I visited a packing line that runs a small collaborative arm beside its staff. They need a foam vacuum gripper for boxes, filled bags and goods with uneven tops, supplied with the coupling that joins it to the wrist.

**Work.** It lifts 1 kg from above, at up to 5 m/s². It must keep hold with a fifth of its face hanging over an edge, and follow 5 mm of unevenness. The contact face may be 90 mm across at most, for their smallest cartons.

**Arm.** It carries 4 kg in all, so gripper and coupling should stay under 1.5 kg. Wrist face to work: 110 mm at most. The flange is ISO 9409-1-40-4-M6, 50 mm across and at least 4 mm proud of the wrist, with a 25 mm recess 4 mm deep. On the recess floor are ten contact pads, in two rows of five at 2.54 mm, with 24 V DC at 2 A and a serial bus. The arm must know whether a part is held. A protective stop leaves the 24 V on and must not drop the load. They want one spare electrical connection.

**Air.** 5 to 7 bar through a 1/4 inch hose; there is no vacuum line. Use no more than 35 l/min of free air at 5 bar, and keep the exhaust quiet.

**Handling.** One person changes the gripper without tools, with at most 70 N on the release, and needs somewhere to hold it. It must go on one way only and never come off by mistake. Allow for 200 N on the head or the handhold, and 100 N on anything mounted outside. Cardboard dust will get in, so cleaning must not mean dismantling. The foam will wear and must be renewable.

We expect 300 a year at a middle price. The maker is a machine shop with no budget for moulds or dies, and little time for fitting by hand.

---

**What holding on over an edge takes**

Lifting 1 kg at 5 m/s² needs 1 × (9.8 + 5) = 15 N. I want twice that with a fifth of the face open, so 30 N.

One large cup would give the force easily, but a single gap at its rim loses everything. Four cells of 15.5 mm are little better, since an edge can open two of them. I choose fifteen cells of 8 mm: eleven on a 50 mm circle and four on a 24 mm circle. Together they have 15 × 50.3 = 754 mm². That gives 60 N at -80 kPa with all covered, and 30 N with eleven covered at -54 kPa.

The pad is closed-cell EPDM sponge, 76.2 mm across and 20.3 mm thick. About 5 mm of foam remains between the closest cells, and 9 mm outside the outer ring.

**Making an open cell leak little**

An open 8 mm hole would swamp any small vacuum source. Each cell therefore draws through its own 0.4 mm orifice in a 3 mm aluminium plate. An open one admits about 0.126 mm² × 200 m/s × 0.8 = 0.020 l/s, or 1.2 l/min, so four admit under 5 l/min.

At 0.5 mm, four open cells would cost 38 of the ejector's 80 kPa and leave 23 N on the other eleven, short of my 30 N. A 0.4 mm hole passes 0.64 times as much, so four cost 38 × 0.64 = 24 kPa, and 553 mm² at 56 kPa hold 31 N. The grip builds more slowly in return.

Dust would soon block such holes. A 7 mm mesh disc sits in front of each orifice, on the floor of the cell, where a brush or an air gun reaches it with the foam in place.

**Vacuum from the air already there**

An electric pump on the wrist's 24 V would add a motor, valves and wearing parts to a tool with a mass limit. An ejector needs two turned brass pieces and no moving ones, and the line has compressed air.

A 0.7 mm throat passes about 0.46 l/s at 5 bar (0.385 mm² × 1,420 kg/s per m² ÷ 1.2 kg/m³), which is 27 l/min. The jet crosses a suction gap into a 1.7 mm throat and an 8 degree cone. I estimate 18 l/min of suction and -80 kPa when sealed; both need a bench test. The jet's flare has a spot drill's 60 degrees. A slender 12 degree flare would guide the jet better but needs a special cutter, so I accept some loss.

**One block, and a loop with two jobs**

The ejector lies inside the aluminium body, across the tool's axis, so it adds no length. Its exhaust leaves at the front. A silencer there would be simple, but the operator would still need a handle. A bent 12 × 1 mm stainless tube does both jobs: it carries the exhaust back into a second bore, with a flush silencer at the rear, and it is the handhold.

With 200 N at its outer edge, 25 mm from where the sockets grip, one leg alone would see 200 × 25 / 87.8 mm³ = 57 MPa in bending. That is far below the tube's yield, about 205 MPa.

**A coupling that goes straight on**

A bayonet is cheap, but its twist would drag the electrical pins across the wrist's pads. I use a ball lock, which closes on a straight push.

Six 6 mm balls sit in a retainer bolted to the wrist. A sprung sleeve with a 5 degree bore wedges them into dimples round a boss on the gripper. The dimples lie 0.4 mm beyond the balls, so the balls pull the gripper onto its seat. The seating force is about 65 N by estimate. The gripper and load pull with 2.2 kg × 14.8 m/s² = 33 N.

The wave spring has a rate of 5 N/mm and a free length of 13 mm. At 7.5 mm it gives 28 N, and with the sleeve pulled back 5 mm it gives 53 N. With the gripper off, a sprung acetal ring holds the balls out and the sleeve stays cocked.

A spring-steel collar 3.5 mm wide fills most of the 5 mm behind the sleeve. The sleeve can then retreat only 1.5 mm, where its taper still holds the balls. Pins at the wrist, in the retainer and in the boss allow one position only.

Boss and sleeve are 420 stainless at 55 HRC, because a ball touches them almost at a point. The retainer stays in 303, which is easier to machine.

**Power, valve and sensor**

A post on the tool housing carries ten spring pins through the coupling to the wrist's pads. It ends 0.4 mm short of the recess floor and guards the pins. The board behind them is to have a 5 V converter, a processor, the bus driver, a switch for the valve and an input for the sensor. Valve and sensor share one of two M12 sockets, and the other is spare.

The bought 3/2 valve is open at rest and takes 42 mA to let go, because one that closes at rest would drop the load if the 24 V failed. The analogue vacuum sensor takes 15 mA. The valve hangs on a bracket beside the body, and the sensor plugs into an elbow on the opposite side. Both elbows on the body swivel. The sensor's lead has a slack bight for its elbow's full turn, routed clear of the sleeve.

**Made by milling, turning and bending**

At 300 a year, cut metal needs no moulds. The body, orifice plate, bracket, housing, cover and adapter are milled from 6061. The ejector, boss, retainer, sleeve and top ring are turned. Boss and sleeve are ground after hardening, where they fit or carry the balls. The foam is cut from adhesive-backed sheet. The loop and the collar are bent.

**Building and service**

The nozzle is pressed into the diffuser, and a 4 mm key screws the pair into the body through the air port. Elbows, silencer, plug and loop follow, then the plate with its filters, the foam and the adapter.

The tool housing is filled and closed on the bench. It is bolted to the adapter from the wrist side, with the bolt heads sunk clear of the sleeve. Bracket, valve, tube and leads go on after that. The foam peels off for renewal. Air blown into the spare vacuum port clears the filters from behind.

**Against the brief**

- **1 kg with a fifth open:** to be tested. A straight edge opens three cells, and at some angles four. I estimate 37 N with twelve covered, 31 N with eleven and 25 N with ten, against 15 N, and a load that hangs off centre also peels the foam. Eleven cells need 30 N / 553 mm² = 54 kPa for twice the need; the bench must show that the 0.4 mm orifices allow it.
- **5 mm of unevenness:** to be tested; I expect the foam to give 6 to 8 mm.
- **Contact face:** met, 76.2 mm of 90 mm.
- **Wrist face to work:** met, 95.3 mm of 110 mm with the foam free.
- **Mass:** 1.2 kg by estimate, within 1.5 kg; to be weighed.
- **Wrist, pads and hose:** met, with M6 bolts on 40 mm, a 50.1 mm bore, ten pins at 2.54 mm and 1/4 inch elbows.
- **Air:** met by calculation, 27 of 35 l/min at 5 bar. Noise is to be tested.
- **Grip signal and spare connection:** missed so far. The sensor and a spare socket are there; the board's circuit is still to be drawn and tested.
- **Protective stop:** not shown yet. With air on, the valve holds the load without current, even if the 24 V fails. But a stop leaves the 24 V on, so the board must be drawn to keep the valve's switch off. Air also flows while the arm is off, until the line is shut.
- **Loss of air:** missed, since it drops the load. The hose needs a non-return valve and, after it, an air reserve that lasts until the load is set down and can be vented by hand. The reserve's size and place, and how the arm learns that the line has failed, have to be worked out with the buyer.
- **Release force:** 53 N from the spring, plus the taper's drag; to be tested against 70 N. No tool is needed, but the loop leaves fingers only 10 mm and must stand further out.
- **One way on, no accidental release:** met for one way on; release is missed so far. By estimate, 1 N on each end spreads the collar's 0.8 mm strip enough to slip off, so a snag can take it. It needs a thicker strip or a catch. While it is on, with the sleeve 1.5 mm back, the balls bear only about 0.3 mm from the taper's end, but they can move out just 1.5 × tan 5° = 0.13 mm. Their centres lie 28.7 mm from the axis and the boss has a radius of 27 mm, so they must move 27 + 3 - 28.7 = 1.3 mm to free it.
- **100 N on outside parts:** met for the valve's bracket, whose web bends at 100 × 25 / 51 mm³ = 49 MPa and twists at 100 × 43 / 102 mm³ = 42 MPa with the load on the solenoid's far corner: 88 MPa together, against 240 MPa yield. The solenoid, elbows, sensor and cable plugs have plastic cases and are to be tested.
- **200 N:** met for the loop. Pulling away from the wrist at the loop's outer edge, 61 mm off the axis, it tips the lock about the far side of its seat: 200 × 93 / 60 = 310 N along the axis if one ball took it all, which is about 600 N square to the dimple's flank. Sideways at the foam's face, it is 200 × 76 / 60 = 253 N. The balls may mark the boss, the sleeve and the retainer's softer holes; to be tested, with more balls if the marks spoil the lock.
- **Cleaning and new foam:** met from the front, without dismantling. Dust finer than 200 µm may clog the silencer, which has to be unscrewed; a straight-through one is to be tried.
- **Price and fitting time:** to be worked out before release; fifteen filters are pressed in and sixteen wires soldered by hand.

The model below has no non-return valve, air reserve or board circuit. It can't be released without them, nor before its collar holds and its grip over an edge is tested, because a load could fall on a person.

design.py (build123d, millimetres) builds the pieces and their assembly, and ends with product, the parts list, where each made piece names the folder of its shop programs. Its other words: bodies: what moves as one, the first standing still; joins: how the copies of a body hold; joints: a tree, each at 0 in the pose drawn; after: joints that move first; holds_by: the pair that keeps a setting, or hand, or load; stops: copies that meet at the end of a range; followers: pushed along until they touch; springs: their two ends; cables: drawn only; order: each copy with the way it comes from, and how far; show: about six seconds of the product at work; stands: false if it is held, hung or bolted down; mounted: what a wall, door or bench holds; comes_out: pulls right out; hosted: borne by the machine named in part_of; bends: pressed aside as the other moves; part_of: the larger machine; yearly: how many are made in a year; spec: the ratings, loads, sizes and flows of such a product; tools: tool points with their payload. Part 1 of 2:

FILE: design.py
"""ClickSmart foam vacuum gripper: foam head with a built-in ejector, valve, sensor, tool plate and ball lock."""

import math

from build123d import *


UP = (Align.CENTER, Align.CENTER, Align.MIN)
DOWN = (Align.CENTER, Align.CENTER, Align.MAX)
LEAD_IN = 0.5
TUBE_D = 6.35  # 1/4 inch push-in tube
# Thread: major diameter, pitch, tap drill, clearance hole
M2, M2_5, M3, M4, M6 = (2, 0.4, 1.6, 2.4), (2.5, 0.45, 2.05, 2.7), (3, 0.5, 2.5, 3.4), (4, 0.7, 3.3, 4.5), (6, 1, 5, 6.6)
M7, M8, M12 = (7, 1, 6, 7.6), (8, 1, 7, 9), (12, 1, 11, 13)
G14 = (13.16, 1.337, 11.8, 13.5)  # ISO 228 G1/4, and ISO 7 Rp1/4 for R1/4 taper threads
SINK = 2.24  # ISO 10642 head, in thread diameters

# Foam pad and orifice plate
PAD_D, PAD_T, CELL_D = 76.2, 20.3, 8
CELL_RINGS = ((50, 11, 90), (24, 4, 45))  # circle, count, angle of the first
PAD_TURN = -15.5
PLATE_T = 3
ORIFICE_D, FUNNEL_D, FUNNEL_ANGLE = 0.4, 6, 140
FILTER_D, FILTER_T, FILTER_PRESS = 7, 1, 0.1
PLATE_SCREW_R = 33.5

# Body; z = 0 is its back
BODY_W, BODY_L, BODY_H, BODY_CORNER, BODY_EDGE = 64.5, 78, 35, 2.5, 0.4
CONE_DROP = 13  # the 45 degree cone from the plate's rim, down to beyond the corners
FLAT_X, FLAT_H, FLAT_BLEND = 34, 25.5, 6.5
AIR_Z, AIR_X, PORT_Y = 17, 17.5, 11.5
PORT_TAPPED, PORT_DRILLED, PLUG_MOUTH_D, PLUG_SUNK, PLUG_LONG = 8.6, 10.7, 14, 0.6, 6
ELBOW_MOUTH_D = 13.5
AIR_FREE, AIR_TAPPED, AIR_DRILLED = 9, 17.4, 19.5  # above the nozzle, the air port takes R1/4 and ISO 16030 G1/4 studs
CROSS_D, CROSS_Y, BORE_D, BORE_STEP_Y, FRONT_BORE_D = 5, 8.5, 10, -11.5, 9
BORE_MOUTH_D, BORE_LEAD, FRONT_LEAD = 10.9, 20, 14  # lead-ins for the ejector's O-rings, in degrees to the axis
CHAMBER_D, CHAMBER_DEPTH = 54, 4
SEAL_D, CORD, GROOVE_W, GROOVE_DEPTH = 57, 1.5, 2.2, 1.15
HOLLOW_W, HOLLOW_L, HOLLOW_DEPTH, HOLLOW_CORNER = 15, 68, 28, 6.5
MOUNT_HOLES = [(x, y) for x in (-AIR_X, AIR_X) for y in (-12, 12)]
M2_TAPPED, M2_DRILLED, M3_TAPPED, M3_DRILLED, M4_TAPPED, M4_DRILLED = 4, 5, 6, 7.5, 8.2, 9.4
DOWEL_D, DOWEL_L, DOWEL_X, DOWEL_IN, DOWEL_PRESS, DOWEL_SLIP = 3, 20, 29.5, 5, 2.98, 3.1

# Loop: it turns the ejector's exhaust back to the silencer, and is the handle
LOOP_D, LOOP_Y, LOOP_MOUTH_D = 12, -37.5, 13.4
LOOP_WALL, LOOP_LEG, LOOP_SOCKET_D, LOOP_MOUTH_DEPTH, LOOP_SCREW_Y = 1, 18, 12.5, 3, -28

# Ejector; z runs against the flow, from the diffuser's outlet
EJECTOR_Y, EJECTOR_PLAY, EJECTOR_GROOVE_DEPTH = -18.5, 0.06, 1.2
DIFFUSER_L, DIFFUSER_NECK_D, DIFFUSER_LAND, DIFFUSER_GROOVE = 30, 7.5, 5.5, 1.6
MIXER_D, OUTLET_D, DIFFUSER_ANGLE, SUCTION_D, SUCTION_Z, SOCKET_D, SOCKET_DEPTH = 1.7, 3.6, 8, 3, 22, 5, 10
JET_D, JET_MOUTH_D, JET_ANGLE, JET_L = 0.7, 1.1, 60, 3  # a Laval nozzle, flared at a spot drill's angle in place of 12 degrees
NOZZLE_TIP_D, NOZZLE_CONE, NOZZLE_SPIGOT, NOZZLE_PRESS, NOZZLE_BORE, NOZZLE_GROOVE = 2, 4.5, 10, 0.03, 2.5, 2.5
NOZZLE_FLANGE_D, NOZZLE_THREAD, NOZZLE_KEY, NOZZLE_KEY_DEPTH, NOZZLE_PILOT = 11.4, 6.4, 4, 4, 6

# Push-in elbows: z from the port's face, the mouth toward x
# The body's two have R1/4 taper threads, which seal by their coating and need no flat: their collars stand clear. The valve's seal on a ring
ELBOW = dict(thread=G14, screwed=6, clear=0.5, washer=1.4, flange=16.1, hex_af=16.5, hex_top=5, spigot=8, sleeve=11.2, sleeve_top=14, neck=9.8, bend=19,
             barrel=12.6, barrel_from=5.3, barrel_to=15, mouth=19.5)
REAR_ELBOW = dict(ELBOW, hex_af=14, hex_top=7, sleeve=10.6, sleeve_top=16.5, bend=21)
SMALL_ELBOW = dict(thread=M7, screwed=4, clear=0, washer=0.6, flange=8.6, hex_af=9, hex_top=3.8, spigot=6, sleeve=9, sleeve_top=8.5, neck=8.4, bend=12,
                   barrel=11, barrel_from=4.8, barrel_to=11.6, mouth=15)
FITTING_BORE, TUBE_STOP, RING_L, COLLAR_L, SWIVEL_BELOW, HEX_TURN = 4.2, 3, 1.3, 2, 2.2, 36

# Valve and bracket, in the body's coordinates
BRACKET_L, BRACKET_FOOT_H, BRACKET_OUT, BRACKET_T, BRACKET_DROP = 34, 10, 8, 3, 18
BRACKET_HOLES = [(y, BRACKET_FOOT_H / 2) for y in (-11, 11)]
SPACER_D, SPACER_H, BRACKET_SINK_D, BRACKET_SINK_DEPTH = 7, 4, 7.5, 3
VALVE_HOLES = [(y, -12) for y in (-12, 6)]
VALVE_X = -(FLAT_X + BRACKET_OUT + SPACER_H)
VALVE_W, VALVE_Y, VALVE_Z, VALVE_CAP = 10.2, (-17, 24), (-21, 8), 6
SOLENOID_Y, SOLENOID_Z, SOLENOID_LID, SEAM = -43, (-25, 12), 5, 0.4
SPOOL_D, SPOOL_L, SPOOL_Z, SPOOL_STROKE, CORE_L, OUTLET_Y, PORT_PITCH = 6, 24, -3, 3, 3, -2, 7

# Ball lock and tool plate; z = 0 is the cuff's face
PLATE_D, RING_D, RING_T, RING_SEAT, RING_FLANGE = 72, 68, 4, 6.5, 1
WRIST_D, WRIST_PCD, WRIST_BOLT_L, WRIST_RECESS_D, WRIST_RECESS = 50, 40, 10, 25, 4  # ISO 9409-1-40-4-M6
WRIST_PIN, WRIST_PIN_D, WRIST_PIN_L, WRIST_PIN_PRESS = (0, WRIST_PCD / 2), 6, 8, 5.98  # for that flange's 6 H7 locating hole
PADS_Z = RING_T - WRIST_RECESS  # the arm's own contact pads, on the floor of the flange's recess
RING_SCREW_R, RING_SINK_D, RING_SINK_DEPTH = 29, 4.4, 2.2
COLLAR_OFF, TOOL_OFF = 50, 30
BOSS_D, BOSS_Z, BOSS_H, POST_D, POST_Z, POST_PLAY = 54, 12, 9.5, 21, PADS_Z + 0.4, 0.1
BOSS_NOSE_D, BOSS_EDGE, BOSS_LAND, BOSS_NECK_D, BOSS_NECK_Z = 53.7, 0.3, (1.5, 3.2), 53, 6  # a land too short to jam when tilted
BOSS_PIN, BOSS_PIN_L = (WRIST_PCD / 2, 0), 8
PEDESTAL_D, PEDESTAL_H, PEDESTAL_Z = 50, 1.5, BOSS_Z + BOSS_H  # carries the boss, and lengthens its screws' threads
SEAT_Z = PEDESTAL_Z + PEDESTAL_H
BALL_D, BALLS, BALL_Z, BALL_R, BALL_TURN = 6, 6, 17, 28.7, 27
BALL_TRAVEL = BOSS_D / 2 + BALL_D / 2 + 0.05 - BALL_R
DIMPLE_D, DIMPLE_ANGLE, DIMPLE_DRAW = 6.8, 118, 0.4  # the dimples lie beyond the balls, which so draw the tool onto its seat
RETAINER_D, RETAINER_BORE, RETAINER_FLOOR, RIM_D, RIM_H, FLARE_D, FLARE_H = 62.5, 54.1, 7, 65, 1, 55.7, 1.5
BALL_HOLE_D, BALL_HOLE_DEPTH, BALL_LIP_D = 6.1, 3.9, 5.6  # the lip keeps each ball in its hole
KEY_D, KEY_L, KEY_R, KEY_Z, KEY_TURN, KEY_PRESS, KEY_PLAY, KEY_LEAD, KEY_DEPTH = 4, 6, 24.8, 15, 105, 3.98, 0.1, 0.8, 5.5
COLLAR_T, COLLAR_WRAP = 3.5, 215
COLLAR_STRIP, COLLAR_CURL, COLLAR_GRIP = 0.8, 3.6, 0.4
COLLAR_R = (RING_D - COLLAR_GRIP + COLLAR_STRIP) / 2
WEDGE_WINDOW = 1.5  # the sleeve locks from this far behind its drawn place to 2.5 ahead, where it meets the rim: 0.35 at the balls
SLEEVE_TRAVEL = COLLAR_T + WEDGE_WINDOW
SLEEVE_Z, SLEEVE_TOP = RING_FLANGE + SLEEVE_TRAVEL, SEAT_Z - 1.5
LIP_D, LIP_H, LIP_BLEND = 75.5, 1, 3.5
TAPER, RAMPS, RAMP_L, RELIEF_D, RIDGE_Z, RIDGE_ROOT, SLIDE_PLAY, SKIRT_D = 5, (30, 40), 0.7, 66.3, 14, 0.5, 0.1, RING_D + 0.3
WAVE_D, WAVE_W, WAVE_T, WAVE_TURNS, WAVES = 65, 2.2, 0.4, 3, 4.5
STOP_D, STOP_T, STOP_BORE, STOP_NOTCH_D, STOP_KEY_W, STOP_TRAVEL = 53.8, 4, 34, 10.6, 5, 7
GUIDE_R, GUIDE_TURN, GUIDE_D, GUIDE_HEAD_D, GUIDE_HOLE_D = 21, -18, 3, 5, 6.5
COIL_D, COIL_WIRE, COIL_L, COIL_FREE, COIL_TURNS, COIL_POCKET_D = 4.4, 0.3, 4, 15, 7, 5
COIL_POCKET_DEPTH = RETAINER_FLOOR + COIL_L - BOSS_Z + STOP_T
HEAD_POCKET_D, HEAD_POCKET_DEPTH, BOSS_SINK_DEPTH = 11, 1.5, 6
STEP_D, STEP_H, HOUSING_TOP, COVER_T, COVER_EDGE, ADAPTER_T = 64, 1.5, 30, 4, 0.3, 7
NOSE_Y, NOSE_W, NOSE_CORNER, NOSE_Z, NOSE_BACK_Y, NOSE_CLEAR_D, NOSE_ROUND = -58, 51, 5, 12, -28, 78, 2
SOCKET_X, SOCKET_Z, SOCKET_IN, SOCKET_OUT, SOCKET_FLATS = 11.5, 20.5, 6, 9, 13
POLE_R, CUP_L, WIRE_D, WIRE_PITCH = 2.75, 2.5, 0.8, 1  # solder cups, and AWG 28 wires that JST SH crimps take
PLUG_L, VALVE_PLUG_L, SENSOR_L = 42, 27, 34
BOLT_R, BOLT_SINK_D, BOLT_SINK_DEPTH = 30.5, 6, STEP_H + 3.2  # the heads lie sunk in the flange, out of the sleeve's way
BOARD_D, TONGUE_W, TONGUE_Y, BOARD_T, BOARD_Z, BOARD_ROOM = 46, 30, -32, 1.6, 27, 1.5
LEAD_X, BOARD_CORNER, PIN_HOLE_D, PIN_TAIL = 7.5, 1, 1, (0.8, 2.8)
BOARD_HOLES = [(0, 19), (-18, -6), (18, -6)]
BAY_Z, PILLAR_D, LID_DEPTH, WELL, WELL_Y, WELL_Z, BAY_CORNER = 26, 6, 2.5, (41, 13), -47.5, 13.5, 3.5
COVER_HOLES = [(0, 29), (-24, -37), (24, -37)]
PIN_BLOCK, PIN_GRID, PIN_PITCH, PIN_PLAY, PIN_BORE, PIN_GUIDE = (12.7, 5.1, 1.5), (5, 2), 2.54, 0.1, 14, 6
PIN_WINDOW = (PIN_BLOCK[0] + 2 * PIN_PLAY, PIN_BLOCK[1] + 2 * PIN_PLAY, PIN_BLOCK[2] + PIN_PLAY)
RECESS_D, RECESS_DEPTH, HUB_D, ADAPTER_ROUND = 53, 2, 15, 3
COVER_TOP = HOUSING_TOP + COVER_T
BACK_Z = COVER_TOP + ADAPTER_T


def circle_of(radius, count, start=0):
    """Evenly spaced points on a circle about the tool's axis."""
    return [(radius * math.cos(a), radius * math.sin(a)) for a in (math.radians(start + 360 * k / count) for k in range(count))]


def slope(degrees):
    return math.tan(math.radians(degrees))


def at_height(points, z):
    return [(x, y, z) for x, y in points]


def from_below(points, z):
    return [Location((x, y, z), (180, 0, 0)) for x, y in points]


CELLS = [p for d, count, start in CELL_RINGS for p in circle_of(d / 2, count, start + PAD_TURN)]
PLATE_SCREWS, WRIST_BOLTS, BOLTS = circle_of(PLATE_SCREW_R, 4, 45), circle_of(WRIST_PCD / 2, 4, 45), circle_of(BOLT_R, 4, 45)
GUIDES, RING_SCREWS = circle_of(GUIDE_R, 4, GUIDE_TURN), circle_of(RING_SCREW_R, 4)
POLES = [*circle_of(POLE_R, 7, 90), (0, 0)]
DOWELS, LOOP_SCREWS = [(-DOWEL_X, 0), (DOWEL_X, 0)], [(-AIR_X, LOOP_SCREW_Y), (AIR_X, LOOP_SCREW_Y)]
RADIAL = [[x, y, 0] for x, y in circle_of(1, BALLS, BALL_TURN)]
SIDE_PORT, SPARE_PORT = (Plane((FLAT_X, y, AIR_Z), x_dir=(0, -1, 0), z_dir=(1, 0, 0)) for y in (-PORT_Y, PORT_Y))
AIR_PORT, EXHAUST_PORT = (Plane((x, BODY_L / 2, AIR_Z), x_dir=(1, 0, 0), z_dir=(0, 1, 0)) for x in (AIR_X, -AIR_X))
LOOP_PORTS = [Plane((x, -BODY_L / 2, AIR_Z), x_dir=(1, 0, 0), z_dir=(0, -1, 0)) for x in (AIR_X, -AIR_X)]
BRACKET_PORTS = [Plane((-FLAT_X, y, z), x_dir=(0, 1, 0), z_dir=(-1, 0, 0)) for y, z in BRACKET_HOLES]
SOCKET_PORTS = [Plane((x, NOSE_Y, SOCKET_Z), x_dir=(1, 0, 0), z_dir=(0, -1, 0)) for x in (-SOCKET_X, SOCKET_X)]
VALVE_MID = VALVE_X - VALVE_W / 2
VALVE_INLET = Plane((VALVE_MID, OUTLET_Y - PORT_PITCH, VALVE_Z[1]), x_dir=(-1, 0, 0), z_dir=(0, 0, 1))
VALVE_OUTLET = Plane((VALVE_MID, OUTLET_Y, VALVE_Z[0]), x_dir=(0, 1, 0), z_dir=(0, 0, -1))
VALVE_SOCKET = Plane((VALVE_MID, SOLENOID_Y, SPOOL_Z), x_dir=(1, 0, 0), z_dir=(0, -1, 0))
VALVE_CORE = VALVE_SOCKET.offset(SOLENOID_Y - VALVE_Y[0])
VALVE_END = Plane((VALVE_MID, VALVE_Y[1], SPOOL_Z), x_dir=(1, 0, 0), z_dir=(0, 1, 0))
LOOP_DEPTH = BODY_L / 2 + LOOP_Y + LOOP_LEG
NOZZLE_LAND = BODY_L / 2 - AIR_DRILLED - EJECTOR_Y - DIFFUSER_L
NOZZLE_L = NOZZLE_LAND + AIR_DRILLED - AIR_FREE
DIFFUSER_CONE, JET_CONE = (OUTLET_D - MIXER_D) / 2 / slope(DIFFUSER_ANGLE / 2), (JET_MOUTH_D - JET_D) / 2 / slope(JET_ANGLE / 2)
CROSS_HOLES = [Plane((FLAT_X, y, AIR_Z), z_dir=(1, 0, 0)) for y in (-CROSS_Y, CROSS_Y)]
KEY_WAY = (*circle_of(1, 1, KEY_TURN)[0], 0)
KEY_SEAT = Plane((0, 0, KEY_Z), x_dir=(0, 0, 1), z_dir=KEY_WAY).offset(KEY_R)
TAPER_R = BALL_R + BALL_D / 2 / math.cos(math.radians(TAPER))  # the sleeve's bore at the balls' height
DIMPLE_Z = BALL_Z + DIMPLE_DRAW - BOSS_Z
DIMPLE_R = BALL_R - BALL_D / 2 / math.sin(math.radians(DIMPLE_ANGLE / 2)) + (DIMPLE_D / 2 - DIMPLE_DRAW) / slope(DIMPLE_ANGLE / 2)  # the cone's wide end


def half_section(points, plane=Plane.XZ):
    """The sketch of a turned shape, from its (radius, height) corners."""
    with BuildSketch(plane) as section:
        Polygon(*points, align=None)
    return section.sketch


def plate_outline(z):
    """The tool plate's plan: a round with a nose for the sockets."""
    x, y = NOSE_W / 2 - NOSE_CORNER, NOSE_Y + NOSE_CORNER
    side = math.atan2(y, x) + math.acos((PLATE_D / 2 - NOSE_CORNER) / math.hypot(x, y))
    c, s = math.cos(side), math.sin(side)
    with BuildSketch(Plane.XY.offset(z)) as plan:
        with BuildLine():
            flank = Line((PLATE_D / 2 * c, PLATE_D / 2 * s), (x + NOSE_CORNER * c, y + NOSE_CORNER * s))
            corner = RadiusArc(flank @ 1, (x, NOSE_Y), NOSE_CORNER)
            mirror([flank, corner], Plane.YZ)
            Line((x, NOSE_Y), (-x, NOSE_Y))
            ThreePointArc(flank @ 0, (0, PLATE_D / 2), (-PLATE_D / 2 * c, PLATE_D / 2 * s))
        make_face()
    return plan.sketch


def nose_outline(z):
    """The part of the nose that hangs down beside the sleeve."""
    with BuildSketch(Plane.XY.offset(z)) as plan:
        add(plate_outline(0))
        with Locations((0, NOSE_BACK_Y)):
            Rectangle(PLATE_D, PLATE_D, align=(Align.CENTER, Align.MAX), mode=Mode.INTERSECT)
        Circle(NOSE_CLEAR_D / 2, mode=Mode.SUBTRACT)
        fillet(plan.vertices().group_by(Axis.Y)[-1], NOSE_ROUND + 0.2)
    return plan.sketch


def bay_outline(z):
    """The room for the board, and for its leads out to the nose."""
    with BuildSketch(Plane.XY.offset(z)) as plan:
        Circle(BOARD_D / 2 + BOARD_ROOM)
        Rectangle(TONGUE_W + 2 * BOARD_ROOM, -WELL_Y, align=(Align.CENTER, Align.MAX))
        with Locations((0, WELL_Y)):
            RectangleRounded(*WELL, BAY_CORNER)
    return plan.sketch


def bay_floor(z):
    """The bay's floor, round the three pillars that stand in from its wall."""
    with BuildSketch(Plane.XY.offset(z)) as plan:
        add(bay_outline(0))
        for x, y in BOARD_HOLES:
            SlotCenterPoint((1.5 * x, 1.5 * y), (x, y), PILLAR_D, mode=Mode.SUBTRACT)
        wall = BOARD_D / 2 + BOARD_ROOM
        fillet(plan.vertices().filter_by(lambda v: abs(math.hypot(v.X, v.Y) - wall) < 0.01 and min(math.dist((v.X, v.Y), p)
            for p in BOARD_HOLES) < 2 * PILLAR_D - 4), 2.2)
    return plan.sketch


def body_outline():
    """The body's plan: a block, and the drum of the plate seat that stands out of its sides."""
    with BuildSketch() as plan:
        RectangleRounded(BODY_W, BODY_L, BODY_CORNER)
        Circle(PAD_D / 2)
        fillet(plan.vertices().filter_by(lambda v: abs(abs(v.X) - BODY_W / 2) < 0.01 and abs(v.Y) < PAD_D / 3), FLAT_BLEND)
    return plan.sketch


def back_outline():
    """The body's back, between its two flats."""
    with BuildSketch() as plan:
        add(body_outline())
        Rectangle(2 * FLAT_X, BODY_L + 2, mode=Mode.INTERSECT)
    return plan.sketch


def round_the_rim(radius, z):
    """One place for each ball, looking outward."""
    return [Plane((radius * x, radius * y, z), x_dir=(0, 0, 1), z_dir=(x, y, 0)) for x, y, _ in RADIAL]


def tapped(thread, depth, drilled):
    CounterBoreHole(thread[2] / 2, thread[0] / 2, depth, drilled)


def drilled_hole(d, depth, angle=118):
    """A drilled hole with its point, from z = 0 downward."""
    with BuildPart() as hole:
        revolve(half_section([(0, 0), (d / 2, 0), (d / 2, -depth), (0, -depth - d / 2 / slope(angle / 2))]), Axis.Z)
    return hole.part


def make_body():
    rim, floor = PAD_D / 2, BODY_H - CHAMBER_DEPTH
    with BuildPart() as body:
        extrude(body_outline(), BODY_H)
        revolve(half_section([(rim, BODY_H), (rim + CONE_DROP, BODY_H - CONE_DROP), (rim + CONE_DROP, BODY_H)]), Axis.Z, mode=Mode.SUBTRACT)
        # Port flats, which run out under the plate seat at 45 degrees
        with BuildSketch(Plane.XZ):
            Polygon((FLAT_X, 0), (FLAT_X + 5, 0), (FLAT_X + 5, FLAT_H + 5), (FLAT_X, FLAT_H), align=None)
            mirror(about=Plane.YZ)
        extrude(amount=rim, both=True, mode=Mode.SUBTRACT)
        chamfer(body.edges().group_by(Axis.Z)[0], BODY_EDGE)
        # Vacuum chamber, suction hole and O-ring groove
        with Locations((0, 0, BODY_H)):
            Hole(CHAMBER_D / 2, CHAMBER_DEPTH)
        with Locations((AIR_X, 0, floor)):
            Hole(CROSS_D / 2, floor - AIR_Z)
        with BuildSketch(Plane.XY.offset(BODY_H)):
            Circle((SEAL_D + CORD + GROOVE_W) / 2)
            Circle((SEAL_D + CORD - GROOVE_W) / 2, mode=Mode.SUBTRACT)
        extrude(amount=-GROOVE_DEPTH, mode=Mode.SUBTRACT)
        with Locations(at_height(PLATE_SCREWS, BODY_H)):
            tapped(M3, M3_TAPPED, M3_DRILLED)
        # Ejector bore and exhaust bore, side by side
        with Locations(AIR_PORT.offset(-AIR_DRILLED)):
            CounterSinkHole(BORE_D / 2, BORE_MOUTH_D / 2, BODY_L / 2 - AIR_DRILLED - BORE_STEP_Y, 2 * BORE_LEAD)
        with Locations(AIR_PORT.offset(BORE_STEP_Y - BODY_L / 2)):
            Cone(FRONT_BORE_D / 2, BORE_D / 2, (BORE_D - FRONT_BORE_D) / 2 / slope(FRONT_LEAD), align=DOWN, mode=Mode.SUBTRACT)
        with Locations(AIR_PORT, EXHAUST_PORT):
            Hole(FRONT_BORE_D / 2, BODY_L)
        with Locations(*LOOP_PORTS):
            CounterBoreHole(LOOP_SOCKET_D / 2, LOOP_MOUTH_D / 2, LOOP_MOUTH_DEPTH, LOOP_DEPTH)
        # Four Rp1/4 ports: air, exhaust, sensor and spare
        with Locations(AIR_PORT):
            tapped(G14, AIR_TAPPED, AIR_DRILLED)
        for ports, mouth in (((AIR_PORT, SIDE_PORT), ELBOW_MOUTH_D), ((EXHAUST_PORT, SPARE_PORT), PLUG_MOUTH_D)):
            with Locations(*ports):
                tapped(G14, PORT_TAPPED, PORT_DRILLED)
                CounterSinkHole(G14[0] / 2, mouth / 2, PORT_TAPPED, 90)
        with Locations(*CROSS_HOLES):
            Hole(CROSS_D / 2, FLAT_X - AIR_X)
        with Locations(*BRACKET_PORTS):
            tapped(M4, M4_TAPPED, M4_DRILLED)
        # The back: lightening pocket, mounting threads, dowel holes and the loop's set screws
        with BuildSketch():
            RectangleRounded(HOLLOW_W, HOLLOW_L, HOLLOW_CORNER)
        extrude(amount=HOLLOW_DEPTH, mode=Mode.SUBTRACT)
        with Locations(from_below(MOUNT_HOLES, 0)):
            tapped(M4, M4_TAPPED, M4_DRILLED)
        with Locations(from_below(DOWELS, 0)):
            Hole(DOWEL_PRESS / 2, DOWEL_IN + 1)
        with Locations(from_below(LOOP_SCREWS, 0)):
            Hole(M4[0] / 2, AIR_Z)
    return body.part


def make_orifice_plate():
    with BuildPart() as plate:
        Cylinder(PAD_D / 2, PLATE_T, align=UP)
        # Under each cell: a seat for its filter, a funnel behind that, and a metering orifice, so that open cells leak little
        with Locations(at_height(CELLS, PLATE_T)):
            Hole(FILTER_D / 2, FILTER_T)
        with Locations(at_height(CELLS, PLATE_T - FILTER_T)):
            CounterSinkHole(ORIFICE_D / 2, FUNNEL_D / 2, None, FUNNEL_ANGLE)
        with Locations(at_height(PLATE_SCREWS, PLATE_T)):
            CounterSinkHole(M3[3] / 2, SINK * M3[0] / 2, None, 90)
    return plate.part


def make_foam_pad():
    with BuildPart() as pad:
        with BuildSketch():
            Circle(PAD_D / 2)
            with Locations(CELLS):
                Circle(CELL_D / 2, mode=Mode.SUBTRACT)
        extrude(amount=PAD_T)
    return pad.part


def make_loop():
    with BuildPart() as loop:
        with BuildLine() as path:
            Line((AIR_X, LOOP_LEG), (AIR_X, 0))
            ThreePointArc((AIR_X, 0), (0, -AIR_X), (-AIR_X, 0))
            Line((-AIR_X, 0), (-AIR_X, LOOP_LEG))
        with BuildSketch(Plane((AIR_X, LOOP_LEG, 0), z_dir=(0, -1, 0))):
            Circle(LOOP_D / 2)
            Circle(LOOP_D / 2 - LOOP_WALL, mode=Mode.SUBTRACT)
        sweep(path=path.line)
    return loop.part


def ring_groove(bore, z):
    """The corners of an O-ring groove that seals in this bore, from z upward."""
    r, floor = (bore - EJECTOR_PLAY) / 2, bore / 2 - EJECTOR_GROOVE_DEPTH
    return [(r, z), (floor, z), (floor, z + GROOVE_W), (r, z + GROOVE_W)]


def make_diffuser():
    r, neck = (FRONT_BORE_D - EJECTOR_PLAY) / 2, DIFFUSER_NECK_D / 2
    with BuildPart() as diffuser:
        revolve(half_section([(0, 0), (r - LEAD_IN, 0), (r, LEAD_IN), *ring_groove(FRONT_BORE_D, DIFFUSER_GROOVE), (r, DIFFUSER_LAND),
                              (neck, DIFFUSER_LAND + r - neck), (neck, DIFFUSER_L), (0, DIFFUSER_L)]), Axis.Z)
        Hole(MIXER_D / 2)
        Cone(OUTLET_D / 2, MIXER_D / 2, DIFFUSER_CONE, align=UP, mode=Mode.SUBTRACT)
        add(Pos(0, 0, DIFFUSER_L) * drilled_hole(SOCKET_D, SOCKET_DEPTH), mode=Mode.SUBTRACT)
        with Locations((0, 0, DIFFUSER_L)):
            CounterSinkHole(SOCKET_D / 2, SOCKET_D / 2 + 0.3, 1, 90)
        with Locations(Plane.YZ.shift_origin((0, 0, SUCTION_Z))):
            Hole(SUCTION_D / 2)
    return diffuser.part


def make_nozzle():
    """z = 0 is the shoulder that is pressed home on the diffuser. Its G1/4 head screws the ejector down on the air port's floor, and draws it out."""
    r, spigot, flange, tip = (BORE_D - EJECTOR_PLAY) / 2, (SOCKET_D + NOZZLE_PRESS) / 2, NOZZLE_FLANGE_D / 2, -NOZZLE_SPIGOT
    crest, foot = G14[0] / 2, NOZZLE_L - NOZZLE_THREAD
    with BuildPart() as nozzle:
        revolve(half_section([(0, tip), (NOZZLE_TIP_D / 2, tip), (spigot, tip + NOZZLE_CONE), (spigot, 0), (r - LEAD_IN, 0), (r, LEAD_IN),
                              *ring_groove(BORE_D, NOZZLE_GROOVE), (r, NOZZLE_LAND), (flange, NOZZLE_LAND), (flange, foot), (crest - LEAD_IN, foot),
                              (crest, foot + LEAD_IN), (crest, NOZZLE_L - LEAD_IN), (crest - LEAD_IN, NOZZLE_L), (0, NOZZLE_L)]), Axis.Z)
        add(Pos(0, 0, NOZZLE_L) * drilled_hole(NOZZLE_BORE, NOZZLE_L + NOZZLE_SPIGOT - JET_L), mode=Mode.SUBTRACT)
        Hole(JET_D / 2)
        with Locations((0, 0, tip)):
            Cone(JET_MOUTH_D / 2, JET_D / 2, JET_CONE, align=UP, mode=Mode.SUBTRACT)
        add(Pos(0, 0, NOZZLE_L) * drilled_hole(NOZZLE_KEY + 0.1, NOZZLE_PILOT), mode=Mode.SUBTRACT)
        extrude(*hex_socket(NOZZLE_KEY, NOZZLE_L, NOZZLE_KEY_DEPTH), mode=Mode.SUBTRACT)
    return nozzle.part


def bracket_profile():
    """The bracket's section across the tool's y axis: a foot on the body and a web that hangs beside the tool plate."""
    out, web = -FLAT_X - BRACKET_OUT, -FLAT_X - BRACKET_OUT + BRACKET_T
    return [(-FLAT_X, 0), (-FLAT_X, BRACKET_FOOT_H), (out, BRACKET_FOOT_H), (out, -BRACKET_DROP), (web, -BRACKET_DROP), (web, 0)]


def make_valve_bracket():
    face = Plane.YZ.offset(-FLAT_X - BRACKET_OUT)
    with BuildPart() as bracket:
        extrude(half_section(bracket_profile()), BRACKET_L / 2, both=True)
        with BuildSketch(face):
            with Locations(VALVE_HOLES):
                Circle(SPACER_D / 2)
        extrude(amount=-SPACER_H)
        with Locations(face):
            with Locations(VALVE_HOLES):
                Hole(M3[0] / 2)
        with Locations(*(port.offset(BRACKET_OUT) for port in BRACKET_PORTS)):
            CounterBoreHole(M4[3] / 2, BRACKET_SINK_D / 2, BRACKET_SINK_DEPTH)
    return bracket.part


def make_adapter_plate():
    with BuildPart() as adapter:
        extrude(plate_outline(0), ADAPTER_T)
        fillet(adapter.edges().group_by(Axis.Z)[-1], ADAPTER_ROUND)
        with BuildSketch():
            Circle(RECESS_D / 2)
            Circle(HUB_D / 2, mode=Mode.SUBTRACT)
        extrude(amount=RECESS_DEPTH, mode=Mode.SUBTRACT)
        with Locations(from_below(MOUNT_HOLES, RECESS_DEPTH)):
            CounterSinkHole(M4[3] / 2, SINK * M4[0] / 2, None, 90)
        with Locations(BOLTS):
            Hole(M3[0] / 2)
        with Locations(DOWELS):
            Hole(DOWEL_SLIP / 2)
    return adapter.part


def make_housing_cover():
    with BuildPart() as cover:
        extrude(plate_outline(0), COVER_T)
        chamfer(cover.edges().group_by(Axis.Z)[0] + cover.edges().group_by(Axis.Z)[-1], COVER_EDGE)
        extrude(bay_outline(0), LID_DEPTH, mode=Mode.SUBTRACT)
        with Locations(at_height(COVER_HOLES, COVER_T)):
            CounterSinkHole(M3[3] / 2, SINK * M3[0] / 2, None, 90)
        with Locations(BOLTS):
            Hole(M3[3] / 2)
        with Locations(DOWELS):
            Hole(DOWEL_SLIP / 2)
    return cover.part


def make_tool_housing():
    """Heights are counted from the cuff's face."""
    post = (POST_D - POST_PLAY) / 2
    with BuildPart() as housing:
        extrude(plate_outline(HOUSING_TOP), SEAT_Z + STEP_H - HOUSING_TOP)
        extrude(nose_outline(NOSE_Z), SEAT_Z + STEP_H - NOSE_Z)
        fillet(housing.edges().group_by(Axis.Z)[0], NOSE_ROUND)
        # Centre post, which pilots the boss and guards the pins, and the step that seats on the retainer
        revolve(half_section([(0, POST_Z), (post - LEAD_IN, POST_Z), (post, POST_Z + LEAD_IN), (post, PEDESTAL_Z), (PEDESTAL_D / 2, PEDESTAL_Z),
                              (PEDESTAL_D / 2, SEAT_Z), (STEP_D / 2, SEAT_Z), (STEP_D / 2, HOUSING_TOP), (0, HOUSING_TOP)]), Axis.Z)
        # Bay for the board, its three pillars, and the well behind the sockets
        extrude(bay_outline(BOARD_Z), HOUSING_TOP - BOARD_Z, mode=Mode.SUBTRACT)
        extrude(bay_floor(BAY_Z), BOARD_Z - BAY_Z, mode=Mode.SUBTRACT)
        with BuildSketch(Plane.XY.offset(BAY_Z)):
            with Locations((0, WELL_Y)):
                RectangleRounded(*WELL, BAY_CORNER)
        extrude(amount=WELL_Z - BAY_Z, mode=Mode.SUBTRACT)
        # The pin block's bore, whose point leads it into the close window that bears its end
        add(Pos(0, 0, BAY_Z) * drilled_hole(PIN_BORE, BAY_Z - POST_Z - PIN_GUIDE), mode=Mode.SUBTRACT)
        with BuildSketch():
            RectangleRounded(*PIN_WINDOW)
        extrude(amount=BAY_Z, mode=Mode.SUBTRACT)
        with Locations(BOSS_PIN):
            Hole(DOWEL_PRESS / 2)
        with Locations(*SOCKET_PORTS):
            Hole(M12[0] / 2, WELL_Y - NOSE_Y)
        with Locations(from_below(BOLTS, SEAT_Z)):
            CounterBoreHole(M3[3] / 2, BOLT_SINK_D / 2, BOLT_SINK_DEPTH)
        with Locations(BOARD_HOLES):
            Hole(M2_5[0] / 2)
        with Locations(COVER_HOLES[0], *WRIST_BOLTS):
            Hole(M3[0] / 2)
        with Locations(at_height(COVER_HOLES[1:], HOUSING_TOP)):
            tapped(M3, M3_TAPPED, M3_DRILLED)
        with Locations(DOWELS):
            Hole(DOWEL_SLIP / 2)
    return housing.part


def boss_rim():
    """From the leading end back: the nose that lifts the balls, the land that centres the tool, and the neck."""
    return [(BOSS_NOSE_D / 2, BOSS_EDGE), *((BOSS_D / 2, z) for z in BOSS_LAND), (BOSS_NECK_D / 2, BOSS_NECK_Z), (BOSS_NECK_D / 2, BOSS_H)]


def key_groove(more=0.0):
    """The groove for the clocking pin."""
    with BuildSketch() as groove:
        SlotCenterPoint(*(circle_of(r, 1, KEY_TURN)[0] for r in (KEY_R + KEY_L / 2, KEY_R)), KEY_D + 2 * (KEY_PLAY + more))
    return groove.sketch


def make_lock_boss():
    """Hardened right through, so its screws' threads are in the housing."""
    bore = POST_D / 2
    with BuildPart() as boss:
        revolve(half_section([(bore, 0), (BOSS_NOSE_D / 2 - BOSS_EDGE, 0), *boss_rim(), (bore + LEAD_IN, BOSS_H), (bore, BOSS_H - LEAD_IN)]), Axis.Z)
        # The dimples are drill points; the balls bear on their leading flanks
        for place in round_the_rim(DIMPLE_R + 1, DIMPLE_Z):
            add(place * drilled_hole(DIMPLE_D, 1, DIMPLE_ANGLE), mode=Mode.SUBTRACT)
        # Its own screws, and room for the wrist bolts' and guide screws' heads
        with Locations(from_below(WRIST_BOLTS, 0)):
            CounterBoreHole(M3[3] / 2, BOLT_SINK_D / 2, BOSS_SINK_DEPTH)
            Hole(HEAD_POCKET_D / 2, HEAD_POCKET_DEPTH)
        with Locations(GUIDES):
            Hole(GUIDE_HOLE_D / 2)
        # A dowel clocks the boss on the housing, and the groove clocks it in the retainer
        with Locations(BOSS_PIN):
            Hole(DOWEL_SLIP / 2)
        extrude(key_groove(), KEY_DEPTH, mode=Mode.SUBTRACT)
        extrude(key_groove(KEY_LEAD), KEY_LEAD, taper=45, mode=Mode.SUBTRACT)
    return boss.part


def board_outline():
    """A disc with a tongue that carries the sockets' connectors."""
    with BuildSketch() as plan:
        Circle(BOARD_D / 2)
        Rectangle(TONGUE_W, -TONGUE_Y, align=(Align.CENTER, Align.MAX))
        fillet(plan.vertices().filter_by(lambda v: v.Y < -1), BOARD_CORNER)
    return plan.sketch


def make_board():
    with BuildPart() as board:
        extrude(board_outline(), BOARD_T)
        with Locations(BOARD_HOLES):
            Hole(M2_5[3] / 2)
        with GridLocations(PIN_PITCH, PIN_PITCH, *PIN_GRID):
            Hole(PIN_HOLE_D / 2)
    return board.part


def make_ball_retainer():
    """Heights are counted from the cuff's face."""
    r, bore, hole, rim = RETAINER_D / 2, RETAINER_BORE / 2, WRIST_RECESS_D / 2, RIM_D / 2
    with BuildPart() as retainer:
        revolve(half_section([(hole, RING_T), (r - LEAD_IN, RING_T), (r, RING_T + LEAD_IN), (r, SEAT_Z - RIM_H), (rim, SEAT_Z - RIM_H), (rim, SEAT_Z),
                              (FLARE_D / 2, SEAT_Z), (bore, SEAT_Z - FLARE_H), (bore, RETAINER_FLOOR), (hole, RETAINER_FLOOR)]), Axis.Z)
        for place in round_the_rim(r, BALL_Z):
            add(place * drilled_hole(BALL_HOLE_D, BALL_HOLE_DEPTH), mode=Mode.SUBTRACT)
            with Locations(place):
                Hole(BALL_LIP_D / 2, BALL_D)
        with Locations(WRIST_PIN):
            Hole(WRIST_PIN_PRESS / 2)
        with Locations(WRIST_BOLTS):
            Hole(M6[3] / 2)
        with Locations(GUIDES):
            Hole(M2[0] / 2)
        with Locations(KEY_SEAT.offset(r - KEY_R)):
            Hole(KEY_PRESS / 2, KEY_L)
        with Locations(from_below(RING_SCREWS, RING_T)):
            tapped(M2, M2_TAPPED, M2_DRILLED)
    return retainer.part


def sleeve_bore():
    """From the tool's end inward: the relief that frees the balls, the ramp that the entering boss pushes back, the one that draws it home, and the wedge."""
    relief, knee_r, knee_z = RELIEF_D / 2, TAPER_R + WEDGE_WINDOW * slope(TAPER), BALL_Z + WEDGE_WINDOW
    ramp_r, ramp_z = knee_r + RAMP_L * slope(RAMPS[0]), knee_z + RAMP_L
    return [(relief, SLEEVE_TOP), (relief, ramp_z + (relief - ramp_r) / slope(RAMPS[1])), (ramp_r, ramp_z), (knee_r, knee_z),
            (TAPER_R - (BALL_Z - RIDGE_Z) * slope(TAPER), RIDGE_Z)]


def make_lock_sleeve():
    """Heights are counted from the cuff's face."""
    r, lip, skirt = PLATE_D / 2, LIP_D / 2, SKIRT_D / 2
    with BuildPart() as sleeve:
        revolve(half_section([(skirt + LEAD_IN, SLEEVE_Z), (lip, SLEEVE_Z), (lip, SLEEVE_Z + LIP_H), (r, SLEEVE_Z + LIP_BLEND), (r, SLEEVE_TOP - LEAD_IN),
                              (r - LEAD_IN, SLEEVE_TOP), *sleeve_bore(), (skirt, RIDGE_Z), (skirt, SLEEVE_Z + LEAD_IN)]), Axis.Z)
        fillet(sleeve.edges().filter_by(GeomType.CIRCLE).filter_by_position(Axis.Z, RIDGE_Z, RIDGE_Z).sort_by(SortBy.RADIUS)[-1], RIDGE_ROOT)
    return sleeve.part


def make_top_ring():
    bore, r, cup = (WRIST_D + SLIDE_PLAY) / 2, RING_D / 2, (RETAINER_D + SLIDE_PLAY) / 2
    with BuildPart() as ring:
        revolve(half_section([(bore + LEAD_IN, 0), (PLATE_D / 2, 0), (PLATE_D / 2, RING_FLANGE), (r, RING_FLANGE), (r, RING_SEAT - 0.3), (r - 0.3, RING_SEAT),
                              (cup, RING_SEAT), (cup, RING_T), (bore, RING_T), (bore, LEAD_IN)]), Axis.Z)
        with Locations(from_below(RING_SCREWS, 0)):
            CounterBoreHole(M2[3] / 2, RING_SINK_D / 2, RING_SINK_DEPTH)
    return ring.part


def stop_ring_opening():
    """The opening of the stop ring, which leaves four tabs between the wrist bolts."""
    with BuildSketch() as opening:
        Circle(STOP_BORE / 2)
        with Locations(WRIST_BOLTS):
            Circle(STOP_NOTCH_D / 2)
    return opening.sketch


def stop_ring_notch():
    """Lets the stop ring rise past the clocking pin."""
    with BuildSketch() as notch:
        SlotCenterPoint(*(circle_of(r, 1, KEY_TURN)[0] for r in (KEY_R + KEY_L / 2, KEY_R)), STOP_KEY_W)
    return notch.sketch


def make_stop_ring():
    with BuildPart() as ring:
        Cylinder(STOP_D / 2, STOP_T, align=UP)
        extrude(stop_ring_opening(), STOP_T, mode=Mode.SUBTRACT)
        extrude(stop_ring_notch(), STOP_T, mode=Mode.SUBTRACT)
        with Locations(from_below(GUIDES, 0)):
            CounterBoreHole(GUIDE_D / 2 + 0.1, COIL_POCKET_D / 2, COIL_POCKET_DEPTH)
    return ring.part


def collar_path():
    """The strip's start, its heading, and its bends (radius, degrees to the left): curled end, band, finger bow, band, curled end."""
    out, end = COLLAR_R + COLLAR_CURL, math.radians(90 - COLLAR_WRAP / 2)
    half_bow = math.degrees(math.acos((out**2 + COLLAR_R**2 - 4 * COLLAR_CURL**2) / (2 * out * COLLAR_R)))
    rise = math.degrees(math.acos((out**2 + 4 * COLLAR_CURL**2 - COLLAR_R**2) / (4 * out * COLLAR_CURL)))
    side = [(COLLAR_CURL, -90), (COLLAR_R, COLLAR_WRAP / 2 - half_bow), (COLLAR_CURL, -rise)]
    c, s = math.cos(end), math.sin(end)
    return (out * c + COLLAR_CURL * s, out * s - COLLAR_CURL * c, 0), (-c, -s, 0), [*side, (COLLAR_CURL, 2 * (half_bow + rise)), *side[::-1]]


def make_security_collar():
    """It springs over the top ring, led on by its curled ends; these and its bow block the sleeve."""
    start, heading, bends = collar_path()
    with BuildPart() as collar:
        with BuildLine() as path:
            at, along = start, heading
            for radius, angle in bends:
                arc = JernArc(at, along, radius, angle)
                at, along = arc @ 1, arc % 1
        with BuildSketch(Plane(start, x_dir=(0, 0, 1), z_dir=heading)):
            Rectangle(COLLAR_T, COLLAR_STRIP)
        sweep(path=path.line)
    return collar.part


def make_stop_spring():
    with BuildPart() as spring:
        Cylinder(COIL_D / 2, COIL_L, align=UP)
        Hole(COIL_D / 2 - COIL_WIRE)
    return spring.part


# Bought parts


def make_wave_spring():
    """Crest-to-crest flat wire, as fitted."""
    room, steps = RIDGE_Z - RING_SEAT, int(WAVE_TURNS * WAVES * 6)
    rise = (room - WAVE_T) / (WAVE_TURNS + 1)
    swing = (rise - WAVE_T) / 2 - 0.03
    heights = [(turn := WAVE_TURNS * k / steps) * rise - swing * math.cos(2 * math.pi * WAVES * turn) for k in range(steps + 1)]
    stretch = (room - WAVE_T) / (heights[-1] - heights[0])
    with BuildPart() as spring:
        for k, z in enumerate(heights):
            with BuildSketch(Plane.XZ.rotated((0, 0, 360 * WAVE_TURNS * k / steps))):
                with Locations((WAVE_D / 2, WAVE_T / 2 + (z - heights[0]) * stretch)):
                    Rectangle(WAVE_W, WAVE_T)
        loft()
    return spring.part


def make_elbow_stem(e):
    r, spigot = e["thread"][0] / 2, e["spigot"] / 2
    with BuildPart() as stem:
        with BuildSketch(Plane.XY.offset(e["washer"])):
            RegularPolygon(e["hex_af"] / 2, 6, major_radius=False)
        extrude(amount=e["hex_top"] - e["washer"])
        flat, corner = e["hex_af"] / 2, e["hex_af"] / math.sqrt(3)
        edge = (corner - flat) * 0.6
        revolve(half_section([(0, e["washer"]), (flat - 0.1, e["washer"]), (corner, e["washer"] + edge), (corner, e["hex_top"] - edge),
                              (flat - 0.1, e["hex_top"]), (0, e["hex_top"])]), Axis.Z, mode=Mode.INTERSECT)
        groove, barb = e["sleeve_top"] - SWIVEL_BELOW, e["hex_top"] + 0.7
        revolve(half_section([(0, -e["screwed"]), (r - 0.6, -e["screwed"]), (r, 0.6 - e["screwed"]), (r, e["clear"]), (e["flange"] / 2, e["clear"]),
                              (e["flange"] / 2, e["washer"]), (spigot, e["washer"]),
                              (spigot, barb), (spigot + 0.35, barb), (spigot, barb + 0.9), (spigot, groove - 0.7), (spigot - 0.8, groove - 0.7),
                              (spigot - 0.8, groove + 0.7), (spigot, groove + 0.7), (spigot, e["sleeve_top"] - 0.6), (0, e["sleeve_top"] - 0.6)]), Axis.Z)
        Hole((min(FITTING_BORE, e["spigot"] - 2.6)) / 2)
    return stem.part


def along_mouth(e, points):
    """The section of a ring about an elbow's tube axis, from (distance from the bend, radius) corners."""
    return half_section([(x, e["bend"] + r) for x, r in points]), Axis((0, 0, e["bend"]), (1, 0, 0))


def make_elbow_body(e):
    foot, barrel = e["hex_top"] + 0.05, e["barrel"] / 2
    with BuildPart() as elbow:
        with BuildLine() as path:
            Polyline((0, 0, foot), (0, 0, e["bend"]), (e["barrel_to"], 0, e["bend"]))
        with BuildSketch(Plane.XY.offset(foot)):
            Circle(e["neck"] / 2)
        sweep(path=path.line, transition=Transition.ROUND)
        revolve(half_section([(0, foot), (e["sleeve"] / 2, foot), (e["sleeve"] / 2, e["sleeve_top"] - 0.7), (e["neck"] / 2 - 0.1, e["sleeve_top"]),
                              (0, e["sleeve_top"])]), Axis.Z)
        revolve(*along_mouth(e, [(e["barrel_from"], 0), (e["barrel_from"], barrel - 1), (e["barrel_from"] + 1, barrel), (e["barrel_to"], barrel),
                                 (e["barrel_to"], 0)]))
        bore, barb, passage = e["spigot"] / 2 + 0.04, e["hex_top"] + 0.68, FITTING_BORE / 2
        revolve(half_section([(0, foot), (bore, foot), (bore, barb), (bore + 0.37, barb), (bore, barb + 0.95), (bore, e["sleeve_top"] - 0.5),
                              (passage, e["sleeve_top"] - 0.5), (passage, e["bend"] + passage), (0, e["bend"] + passage)]), Axis.Z, mode=Mode.SUBTRACT)
        seal = e["barrel_from"] + 1.5
        revolve(*along_mouth(e, [(0, 0), (0, 1.9), (TUBE_STOP, 1.9), (TUBE_STOP, TUBE_D / 2 + 0.05), (seal, TUBE_D / 2 + 0.05), (seal, barrel - 1),
                                 (e["barrel_to"], barrel - 1), (e["barrel_to"], 0)]), mode=Mode.SUBTRACT)
    return elbow.part


def make_tube_seal(e):
    """This and the three rings that follow count z from the elbow's bend."""
    z, r = e["barrel_from"] + 1.5, e["barrel"] / 2 - 1
    with BuildPart() as seal:
        revolve(half_section([(r, z), (r, z + 2), (TUBE_D / 2 + 0.4, z + 2), (TUBE_D / 2 - 0.45, z + 1.3), (TUBE_D / 2 - 0.45, z + 0.7),
                              (TUBE_D / 2 + 0.4, z)]), Axis.Z)
    return seal.part


def make_grip_ring(e):
    """The toothed ring that bites the tube."""
    z, r, bite = e["barrel_from"] + 4.5, e["barrel"] / 2 - 1, TUBE_D / 2 - 0.02
    with BuildPart() as ring:
        revolve(half_section([(r, z), (r, z + 0.25), (bite + 1, z + 0.25), (bite, z - 0.6), (bite, z - 0.9), (bite + 1.1, z)]), Axis.Z)
    return ring.part


def make_guide_ring(e):
    z, r, bore, end = e["barrel_from"] + 4.75, e["barrel"] / 2 - 1, TUBE_D / 2 + 0.8, e["barrel_to"]
    with BuildPart() as ring:
        revolve(half_section([(bore + 0.3, z), (r, z), (r, end), (r + 0.8, end), (r + 0.8, end + RING_L - 0.3), (r + 0.5, end + RING_L),
                              (bore, end + RING_L), (bore, z + 1), (bore + 0.3, z + 1)]), Axis.Z)
    return ring.part

def make_release_collar(e):
    z, r, bore, neck, end = e["barrel_from"] + 4.9, e["barrel"] / 2 - 0.4, TUBE_D / 2 + 0.08, TUBE_D / 2 + 0.8, e["mouth"]
    lip = max(end - COLLAR_L, e["barrel_to"] + RING_L + 0.8)
    with BuildPart() as collar:
        revolve(half_section([(bore, z), (neck, z), (neck + 0.28, z + 0.85), (neck, z + 0.85), (neck, lip), (r, lip), (r, end - 0.3), (r - 0.3, end),
                              (bore + 0.2, end), (bore, end - 0.2)]), Axis.Z)
    return collar.part


def hex_socket(af, top, depth):
    with BuildSketch(Plane.XY.offset(top - depth)) as socket:
        RegularPolygon(af / 2, 6, major_radius=False)
    return socket.sketch, depth


def plug_section():
    r = G14[0] / 2
    return half_section([(0, -PLUG_LONG), (r - 0.6, -PLUG_LONG), (r, 0.6 - PLUG_LONG), (r, -0.8), (r - 0.8, 0), (0, 0)])


def make_port_plug():
    with BuildPart() as plug:
        revolve(plug_section(), Axis.Z)
        extrude(*hex_socket(6, 0, 4), mode=Mode.SUBTRACT)
    return plug.part


def make_silencer():
    with BuildPart() as silencer:
        revolve(plug_section(), Axis.Z)
        with Locations((0, 0, -3)):
            Cylinder(4.75, PLUG_LONG, align=DOWN, mode=Mode.SUBTRACT)
        Box(G14[0], 1.2, 1.2, align=DOWN, mode=Mode.SUBTRACT)
        with PolarLocations(3.9, 10, 18):
            Hole(0.5)
        with PolarLocations(2, 4, 45):
            Hole(0.5)
    return silencer.part


def make_filter():
    with BuildPart() as disc:
        with BuildSketch():
            Circle((FILTER_D + FILTER_PRESS) / 2)
            with GridLocations(1.1, 1.1, 4, 4):
                Rectangle(0.85, 0.85, mode=Mode.SUBTRACT)
        extrude(amount=FILTER_T)
    return disc.part


def make_valve_body():
    with BuildPart() as valve:
        with Locations((VALVE_MID, sum(VALVE_Y) / 2, sum(VALVE_Z) / 2)):
            Box(VALVE_W, VALVE_Y[1] - VALVE_Y[0], VALVE_Z[1] - VALVE_Z[0])
        chamfer(valve.edges().filter_by(Axis.Y), 0.5)
        with Locations(VALVE_CORE):
            CounterBoreHole(SPOOL_D / 2, M7[0] / 2, CORE_L, CORE_L + SPOOL_L + SPOOL_STROKE)
        with Locations(VALVE_END):
            Hole(SPOOL_D / 2, CORE_L)
        for port in (VALVE_INLET, VALVE_OUTLET):
            with Locations(port):
                CounterBoreHole(1.5, M7[0] / 2, 6, abs(port.origin.Z - SPOOL_Z))
        with Locations((VALVE_MID, OUTLET_Y + PORT_PITCH, VALVE_Z[1])):
            Hole(1.5, VALVE_Z[1] - SPOOL_Z)
        with Locations(Plane.YZ):
            with Locations(VALVE_HOLES):
                Hole(1.6, 2 * FLAT_X)
    return valve.part


def make_valve_cap():
    """The valve's end cap; z = 0 is its face on the valve."""
    with BuildPart() as cap:
        with BuildSketch(), Locations((0, SPOOL_Z - sum(VALVE_Z) / 2)):
            RectangleRounded(VALVE_W, VALVE_Z[1] - VALVE_Z[0], 1)
        extrude(amount=VALVE_CAP)
        chamfer(cap.edges().group_by(Axis.Z)[-1], 0.5)
        Cylinder(SPOOL_D / 2, CORE_L, align=DOWN)
    return cap.part


def make_valve_spool():
    """At rest, its waist joins the outlet to the supply; shifted, it vents the outlet."""
    r, waist = SPOOL_D / 2 - 0.02, OUTLET_Y - PORT_PITCH - VALVE_Y[0] - CORE_L
    with BuildPart() as spool:
        revolve(half_section([(0, 0), (r, 0), (r, waist), (1.2, waist), (1.2, waist + 11), (r, waist + 11), (r, SPOOL_L), (0, SPOOL_L)]), Axis.Z)
    return spool.part


def make_valve_solenoid():
    with BuildPart() as solenoid:
        with Locations((VALVE_MID, (SOLENOID_Y + VALVE_Y[0]) / 2, sum(SOLENOID_Z) / 2)):
            Box(VALVE_W, VALVE_Y[0] - SOLENOID_Y, SOLENOID_Z[1] - SOLENOID_Z[0])
        fillet(solenoid.edges().filter_by(Axis.X).group_by(Axis.Y)[0], 2)
        # The seam of the coil's lid
        with BuildSketch(Plane((VALVE_MID, (SOLENOID_Y + VALVE_Y[0]) / 2, SOLENOID_Z[1] - SOLENOID_LID))):
            Rectangle(VALVE_W + 2, VALVE_Y[0] - SOLENOID_Y + 2)
            Rectangle(VALVE_W - 2 * SEAM, VALVE_Y[0] - SOLENOID_Y - 2 * SEAM, mode=Mode.SUBTRACT)
        extrude(amount=SEAM, mode=Mode.SUBTRACT)
        with Locations(VALVE_SOCKET):
            Cylinder(M8[0] / 2, 6, align=UP)  # M8 plug face, IEC 61076-2-104
        with Locations(VALVE_CORE):
            Cylinder(M7[0] / 2, CORE_L, align=DOWN)
        with Locations((VALVE_MID, VALVE_Y[0] - 6, SOLENOID_Z[0])):
            Cylinder(2.5, 1.5, align=DOWN)  # manual override
    return solenoid.part


def make_sensor():
    """z = 0 is the end of the stem that plugs into the elbow."""
    neck = ELBOW["mouth"] - TUBE_STOP + 0.5
    with BuildPart() as sensor:
        with BuildSketch(Plane.XY.offset(neck + 7)):
            RectangleRounded(10, 11, 1.5)
        extrude(amount=SENSOR_L - neck - 7)
        chamfer(sensor.edges().group_by(Axis.Z)[-1], 0.6)
        revolve(half_section([(0, 0), (TUBE_D / 2 - 0.4, 0), (TUBE_D / 2, 0.4), (TUBE_D / 2, neck), (4.5, neck), (4.5, neck + 7), (0, neck + 7)]), Axis.Z)
        Hole(1.25, neck + 8)
    return sensor.part


def make_socket_shell():
    """M12 A-coded panel socket, IEC 61076-2-101; z = 0 is the panel."""
    with BuildPart() as shell:
        Cylinder(M12[0] / 2, SOCKET_IN, align=DOWN)
        with BuildSketch():
            Circle(7)
            Rectangle(SOCKET_FLATS, 14, mode=Mode.INTERSECT)
        extrude(amount=SOCKET_OUT)
        with Locations((0, 0, SOCKET_OUT)):
            CounterBoreHole(4.1, M12[0] / 2, 7.5)
    return shell.part


def make_socket_insert():
    with BuildPart() as insert:
        with Locations((0, 0, -SOCKET_IN)):
            Cylinder(4.1, SOCKET_IN + SOCKET_OUT, align=UP)
        with Locations(at_height(POLES, SOCKET_OUT)):
            Hole(0.5, 6)
        with Locations(at_height(POLES, -SOCKET_IN)):
            Cylinder(0.6, CUP_L, align=DOWN)
    return insert.part


def make_plug_nut():
    with BuildPart() as nut:
        revolve(half_section([(4.3, 3), (M12[0] / 2, 3), (M12[0] / 2, 9), (7.5, 9), (7.5, 11), (7, 11), (7, 12), (7.5, 12), (7.5, 17), (4.3, 17)]), Axis.Z)
        with Locations((0, 0, 12)), PolarLocations(7.7, 24):
            Cylinder(0.55, 5, align=UP, mode=Mode.SUBTRACT)  # knurl
    return nut.part


def make_plug_body():
    with BuildPart() as plug:
        revolve(half_section([(0, 9), (4.3, 9), (4.3, 17), (7, 17), (7, PLUG_L - 2), (5, PLUG_L), (0, PLUG_L)]), Axis.Z)
        # The grip and the gland nut, with the seam between them
        for z, length in ((18, 8), (27, 10)):
            with BuildSketch(Plane.XY.offset(z)) as grip:
                RegularPolygon(7.5, 6, major_radius=False)
                fillet(grip.vertices(), 2)
            extrude(amount=length)
    return plug.part


def make_valve_plug():
    with BuildPart() as plug:
        revolve(half_section([(0, 6), (M8[0] / 2, 6), (M8[0] / 2, 8), (4.6, 8), (4.6, 22), (3.2, VALVE_PLUG_L), (0, VALVE_PLUG_L)]), Axis.Z)
    return plug.part


def make_valve_plug_nut():
    with BuildPart() as nut:
        revolve(half_section([(M8[0] / 2, 2), (4.6, 2), (4.9, 2.3), (4.9, 7.7), (4.6, 8), (M8[0] / 2, 8)]), Axis.Z)
        with Locations((0, 0, 3)), PolarLocations(5.1, 18):
            Cylinder(0.45, 4, align=UP, mode=Mode.SUBTRACT)  # knurl
    return nut.part


def make_pin_block():
    """Ten spring pins in two rows, drawn pressed in by 1 on the wrist's pads; a knock sinks them flush with the post. z = 0 is the board's underside."""
    with BuildPart() as block:
        with BuildSketch():
            RectangleRounded(*PIN_BLOCK)
        extrude(amount=POST_Z + 0.3 - BOARD_Z)
        chamfer(block.edges().group_by(Axis.Z)[0], LEAD_IN)
        with GridLocations(PIN_PITCH, PIN_PITCH, *PIN_GRID):
            Cylinder(0.55, BOARD_Z - PADS_Z, align=DOWN)
            Cylinder(PIN_TAIL[0] / 2, PIN_TAIL[1], align=UP)
    return block.part


def make_o_ring(bore, cord):
    with BuildPart() as ring:
        Torus((bore + cord) / 2, cord / 2)
    return ring.part


def make_cap_screw(thread, length, head_d, head_h, key):
    d = thread[0]
    with BuildPart() as screw:
        Cylinder(head_d / 2, head_h, align=UP)
        chamfer(screw.edges().sort_by(Axis.Z)[-1], d / 10)
        Cylinder(d / 2, length, align=DOWN)
        extrude(*hex_socket(key, head_h, head_h * 0.55), mode=Mode.SUBTRACT)
    return screw.part


def make_countersunk_screw(thread, length, key):
    r = thread[0] / 2
    with BuildPart() as screw:
        revolve(half_section([(0, 0), (SINK * r, 0), (r, r - SINK * r), (r, -length), (0, -length)]), Axis.Z)
        extrude(*hex_socket(key, 0, 0.44 * thread[0]), mode=Mode.SUBTRACT)
    return screw.part


def make_set_screw():
    with BuildPart() as screw:
        Cylinder(M4[0] / 2, 8, align=DOWN)
        chamfer(screw.edges().sort_by(Axis.Z)[0], 0.45)
        extrude(*hex_socket(2, 0, 3), mode=Mode.SUBTRACT)
    return screw.part


def make_guide_screw():
    """z = 0 is the shoulder."""
    top = BOSS_Z + STOP_TRAVEL - RETAINER_FLOOR
    with BuildPart() as screw:
        revolve(half_section([(0, -2.8), (M2[0] / 2, -2.8), (M2[0] / 2, 0), (GUIDE_D / 2, 0), (GUIDE_D / 2, top), (GUIDE_HEAD_D / 2, top),
                              (GUIDE_HEAD_D / 2, top + 2), (0, top + 2)]), Axis.Z)
        extrude(*hex_socket(2, top + 2, 1.3), mode=Mode.SUBTRACT)
    return screw.part


def make_dowel(d, length):
    with BuildPart() as dowel:
        Cylinder(d / 2, length, align=UP)
        chamfer(dowel.edges().filter_by(GeomType.CIRCLE), d / 10)
    return dowel.part


def make_ball():
    with BuildPart() as ball:
        Sphere(BALL_D / 2)
    return ball.part


CUFF = Pos(0, 0, WRIST_BOLT_L - RETAINER_FLOOR)
HEAD = CUFF * Pos(0, 0, BACK_Z)
SIDE, REAR, INLET, OUTLET = (HEAD * port.location for port in (SIDE_PORT, AIR_PORT, VALVE_INLET, VALVE_OUTLET))
EJECTOR = HEAD * Pos(AIR_X, EJECTOR_Y, AIR_Z) * Rot(-90, 0, 0) * Rot(0, 0, 90)
